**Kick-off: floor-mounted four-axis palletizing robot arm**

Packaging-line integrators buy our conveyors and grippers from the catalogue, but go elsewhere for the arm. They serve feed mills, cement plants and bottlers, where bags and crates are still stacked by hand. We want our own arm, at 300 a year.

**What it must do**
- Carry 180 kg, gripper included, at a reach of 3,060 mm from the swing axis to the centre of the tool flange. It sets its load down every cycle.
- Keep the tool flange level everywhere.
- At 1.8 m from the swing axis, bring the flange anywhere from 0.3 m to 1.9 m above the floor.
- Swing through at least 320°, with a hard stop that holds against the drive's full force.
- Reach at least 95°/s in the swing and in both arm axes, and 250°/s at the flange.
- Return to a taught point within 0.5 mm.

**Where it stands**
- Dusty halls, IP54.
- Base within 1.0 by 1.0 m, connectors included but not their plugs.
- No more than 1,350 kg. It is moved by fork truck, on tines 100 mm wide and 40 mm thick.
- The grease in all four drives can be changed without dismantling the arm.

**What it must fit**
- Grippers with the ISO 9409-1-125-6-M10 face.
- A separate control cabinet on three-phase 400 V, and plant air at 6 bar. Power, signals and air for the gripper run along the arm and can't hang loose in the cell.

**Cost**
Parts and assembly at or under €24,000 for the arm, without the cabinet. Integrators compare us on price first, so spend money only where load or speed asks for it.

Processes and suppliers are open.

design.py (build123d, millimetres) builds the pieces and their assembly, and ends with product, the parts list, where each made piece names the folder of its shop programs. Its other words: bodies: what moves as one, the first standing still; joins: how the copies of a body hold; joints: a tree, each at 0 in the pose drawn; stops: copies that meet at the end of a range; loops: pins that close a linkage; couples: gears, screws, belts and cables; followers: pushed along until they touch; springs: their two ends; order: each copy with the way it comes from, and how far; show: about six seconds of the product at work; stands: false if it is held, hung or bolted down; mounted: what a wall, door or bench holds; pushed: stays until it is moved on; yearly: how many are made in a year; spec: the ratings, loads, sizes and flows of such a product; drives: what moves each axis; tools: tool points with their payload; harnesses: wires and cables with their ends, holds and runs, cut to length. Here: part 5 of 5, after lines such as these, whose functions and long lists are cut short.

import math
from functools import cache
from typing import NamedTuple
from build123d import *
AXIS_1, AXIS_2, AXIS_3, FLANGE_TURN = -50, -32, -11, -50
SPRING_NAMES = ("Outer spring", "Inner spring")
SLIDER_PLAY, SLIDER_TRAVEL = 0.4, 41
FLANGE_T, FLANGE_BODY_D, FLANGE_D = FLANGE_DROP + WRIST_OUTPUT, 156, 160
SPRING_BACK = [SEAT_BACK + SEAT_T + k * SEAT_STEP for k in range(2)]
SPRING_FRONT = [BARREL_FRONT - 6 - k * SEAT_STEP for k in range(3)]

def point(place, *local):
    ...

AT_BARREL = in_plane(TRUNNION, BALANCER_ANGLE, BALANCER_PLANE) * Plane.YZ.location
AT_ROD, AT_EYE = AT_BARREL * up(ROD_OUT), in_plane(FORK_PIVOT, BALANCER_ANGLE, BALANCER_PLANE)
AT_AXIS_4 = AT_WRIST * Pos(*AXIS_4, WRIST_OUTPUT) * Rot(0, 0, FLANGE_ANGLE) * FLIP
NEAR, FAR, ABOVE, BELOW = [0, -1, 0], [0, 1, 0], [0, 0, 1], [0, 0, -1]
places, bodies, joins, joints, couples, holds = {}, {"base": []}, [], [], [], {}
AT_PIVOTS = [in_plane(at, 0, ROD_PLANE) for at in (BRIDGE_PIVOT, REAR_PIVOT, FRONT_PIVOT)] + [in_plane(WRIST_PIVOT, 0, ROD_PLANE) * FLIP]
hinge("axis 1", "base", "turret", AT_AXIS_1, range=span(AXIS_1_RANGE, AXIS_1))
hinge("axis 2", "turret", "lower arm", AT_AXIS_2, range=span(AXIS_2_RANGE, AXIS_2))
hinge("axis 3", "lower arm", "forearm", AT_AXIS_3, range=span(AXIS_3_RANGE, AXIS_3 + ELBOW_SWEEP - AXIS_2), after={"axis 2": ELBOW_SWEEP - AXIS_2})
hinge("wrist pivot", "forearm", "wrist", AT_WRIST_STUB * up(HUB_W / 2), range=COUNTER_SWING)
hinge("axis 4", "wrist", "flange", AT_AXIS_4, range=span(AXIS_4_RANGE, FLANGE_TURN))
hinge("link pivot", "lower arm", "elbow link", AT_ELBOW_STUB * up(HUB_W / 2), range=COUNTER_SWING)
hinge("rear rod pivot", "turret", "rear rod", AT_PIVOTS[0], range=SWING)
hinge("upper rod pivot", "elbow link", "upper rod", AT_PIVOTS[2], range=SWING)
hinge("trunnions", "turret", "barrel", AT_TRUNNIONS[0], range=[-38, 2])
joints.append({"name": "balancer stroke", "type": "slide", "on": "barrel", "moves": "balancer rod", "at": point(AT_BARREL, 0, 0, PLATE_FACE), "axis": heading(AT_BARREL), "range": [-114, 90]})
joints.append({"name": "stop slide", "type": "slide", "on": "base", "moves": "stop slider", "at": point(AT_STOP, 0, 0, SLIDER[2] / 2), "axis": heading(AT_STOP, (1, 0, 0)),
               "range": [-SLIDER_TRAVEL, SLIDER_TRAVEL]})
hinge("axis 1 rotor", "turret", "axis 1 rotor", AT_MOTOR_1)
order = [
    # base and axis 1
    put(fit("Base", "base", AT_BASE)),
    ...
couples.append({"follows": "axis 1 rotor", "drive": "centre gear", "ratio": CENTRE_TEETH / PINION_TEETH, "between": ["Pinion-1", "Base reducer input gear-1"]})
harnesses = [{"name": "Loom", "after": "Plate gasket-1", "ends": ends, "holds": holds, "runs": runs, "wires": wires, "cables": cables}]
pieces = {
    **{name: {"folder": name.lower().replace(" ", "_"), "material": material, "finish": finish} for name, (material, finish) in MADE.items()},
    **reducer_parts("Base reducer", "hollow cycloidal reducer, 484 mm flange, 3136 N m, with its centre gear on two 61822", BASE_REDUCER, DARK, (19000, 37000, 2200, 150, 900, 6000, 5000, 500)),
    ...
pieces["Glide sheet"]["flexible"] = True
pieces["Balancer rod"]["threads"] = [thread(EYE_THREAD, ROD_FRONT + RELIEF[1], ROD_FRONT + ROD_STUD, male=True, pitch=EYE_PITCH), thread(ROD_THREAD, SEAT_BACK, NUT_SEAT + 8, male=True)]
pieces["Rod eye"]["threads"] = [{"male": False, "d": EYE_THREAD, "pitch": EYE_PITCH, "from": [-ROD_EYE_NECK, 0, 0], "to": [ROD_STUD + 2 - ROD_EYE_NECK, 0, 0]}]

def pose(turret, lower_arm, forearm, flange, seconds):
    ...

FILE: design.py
product = {
    "name": "Four-axis palletizing robot, 180 kg",
    "yearly": 300,
    "pieces": pieces,
    "bodies": bodies,
    "joins": joins,
    "joints": joints,
    "loops": [
        {"between": ["rear rod", "elbow link"], "at": point(AT_PIVOTS[1]), "axis": NEAR},
        {"between": ["upper rod", "wrist"], "at": point(AT_PIVOTS[3]), "axis": NEAR},
        {"between": ["balancer rod", "lower arm"], "at": point(AT_EYE), "axis": NEAR},
    ],
    "couples": couples,
    "followers": [{"joint": "stop slide", "between": ["Stop slider-1", "Stop dog-1"], "pushed": True}],
    "stops": [{"joint": "stop slide", "at": a * SLIDER_TRAVEL, "between": ["Stop slider-1", f"Crush tube-{k}"]} for k, a in ((1, 1), (2, -1))],
    # The springs are of 51CrV4, ground flat, shot-peened, preset and greased, and pull with 14 to 26 kN. The inner one is wound left-handed, so that they can't catch in each other
    "springs": [{"copy": f"{name}-1", "from": ["balancer rod", point(AT_ROD, 0, 0, back)], "to": ["barrel", point(AT_BARREL, 0, 0, front)]}
                for name, back, front in zip(SPRING_NAMES, SPRING_BACK, SPRING_FRONT)],
    # Weight and payload ask up to 8800 N m of axis 2; the balancer gives up to 6100, and leaves the drive 4850 at most: 33 of the motor's 38 N m.
    # The upper rod takes the wrist's moment, which leaves axis 3 with 3000.
    "drives": [
        {"joint": "axis 1", "by": ["Main motor stator-1", "Main motor rotor-1"], "rated": 3100, "peak": 7800, "speed": 114, "brake": True},
        {"joint": "axis 2", "by": ["Main motor stator-2", "Main motor rotor-2"], "rated": 4900, "peak": 12250, "speed": 108, "brake": True},
        {"joint": "axis 3", "by": ["Elbow motor stator-1", "Elbow motor rotor-1"], "rated": 3700, "peak": 9300, "speed": 118, "brake": True},
        {"joint": "axis 4", "by": ["Wrist motor stator-1", "Wrist motor rotor-1"], "rated": 400, "peak": 1000, "speed": 295, "brake": True},
    ],
    "tools": [{"on": "Tool flange-1", "at": point(AT_AXIS_4, 0, 0, FLANGE_T), "payload_kg": 180}],
    "harnesses": harnesses,
    "order": order,
    "show": [pose(-60, 15, 25, 0, 1.1), pose(-60, 32, 55, 0, 0.7), pose(-60, 10, 20, 0, 0.7), pose(20, 25, 20, 90, 1.2),
             pose(20, 58, 62, 180, 1.0), pose(20, 15, 15, 180, 0.8), pose(AXIS_1, AXIS_2, AXIS_3, FLANGE_TURN, 1.3)],
    "stands": False,
    "mounted": ["Base-1"],  # by eight M20 anchors, which belong to the floor
    "spec": {"grams": 1120000, "ip": 54, "mates": [["Tool flange-1", "PCD 125"]]},
}
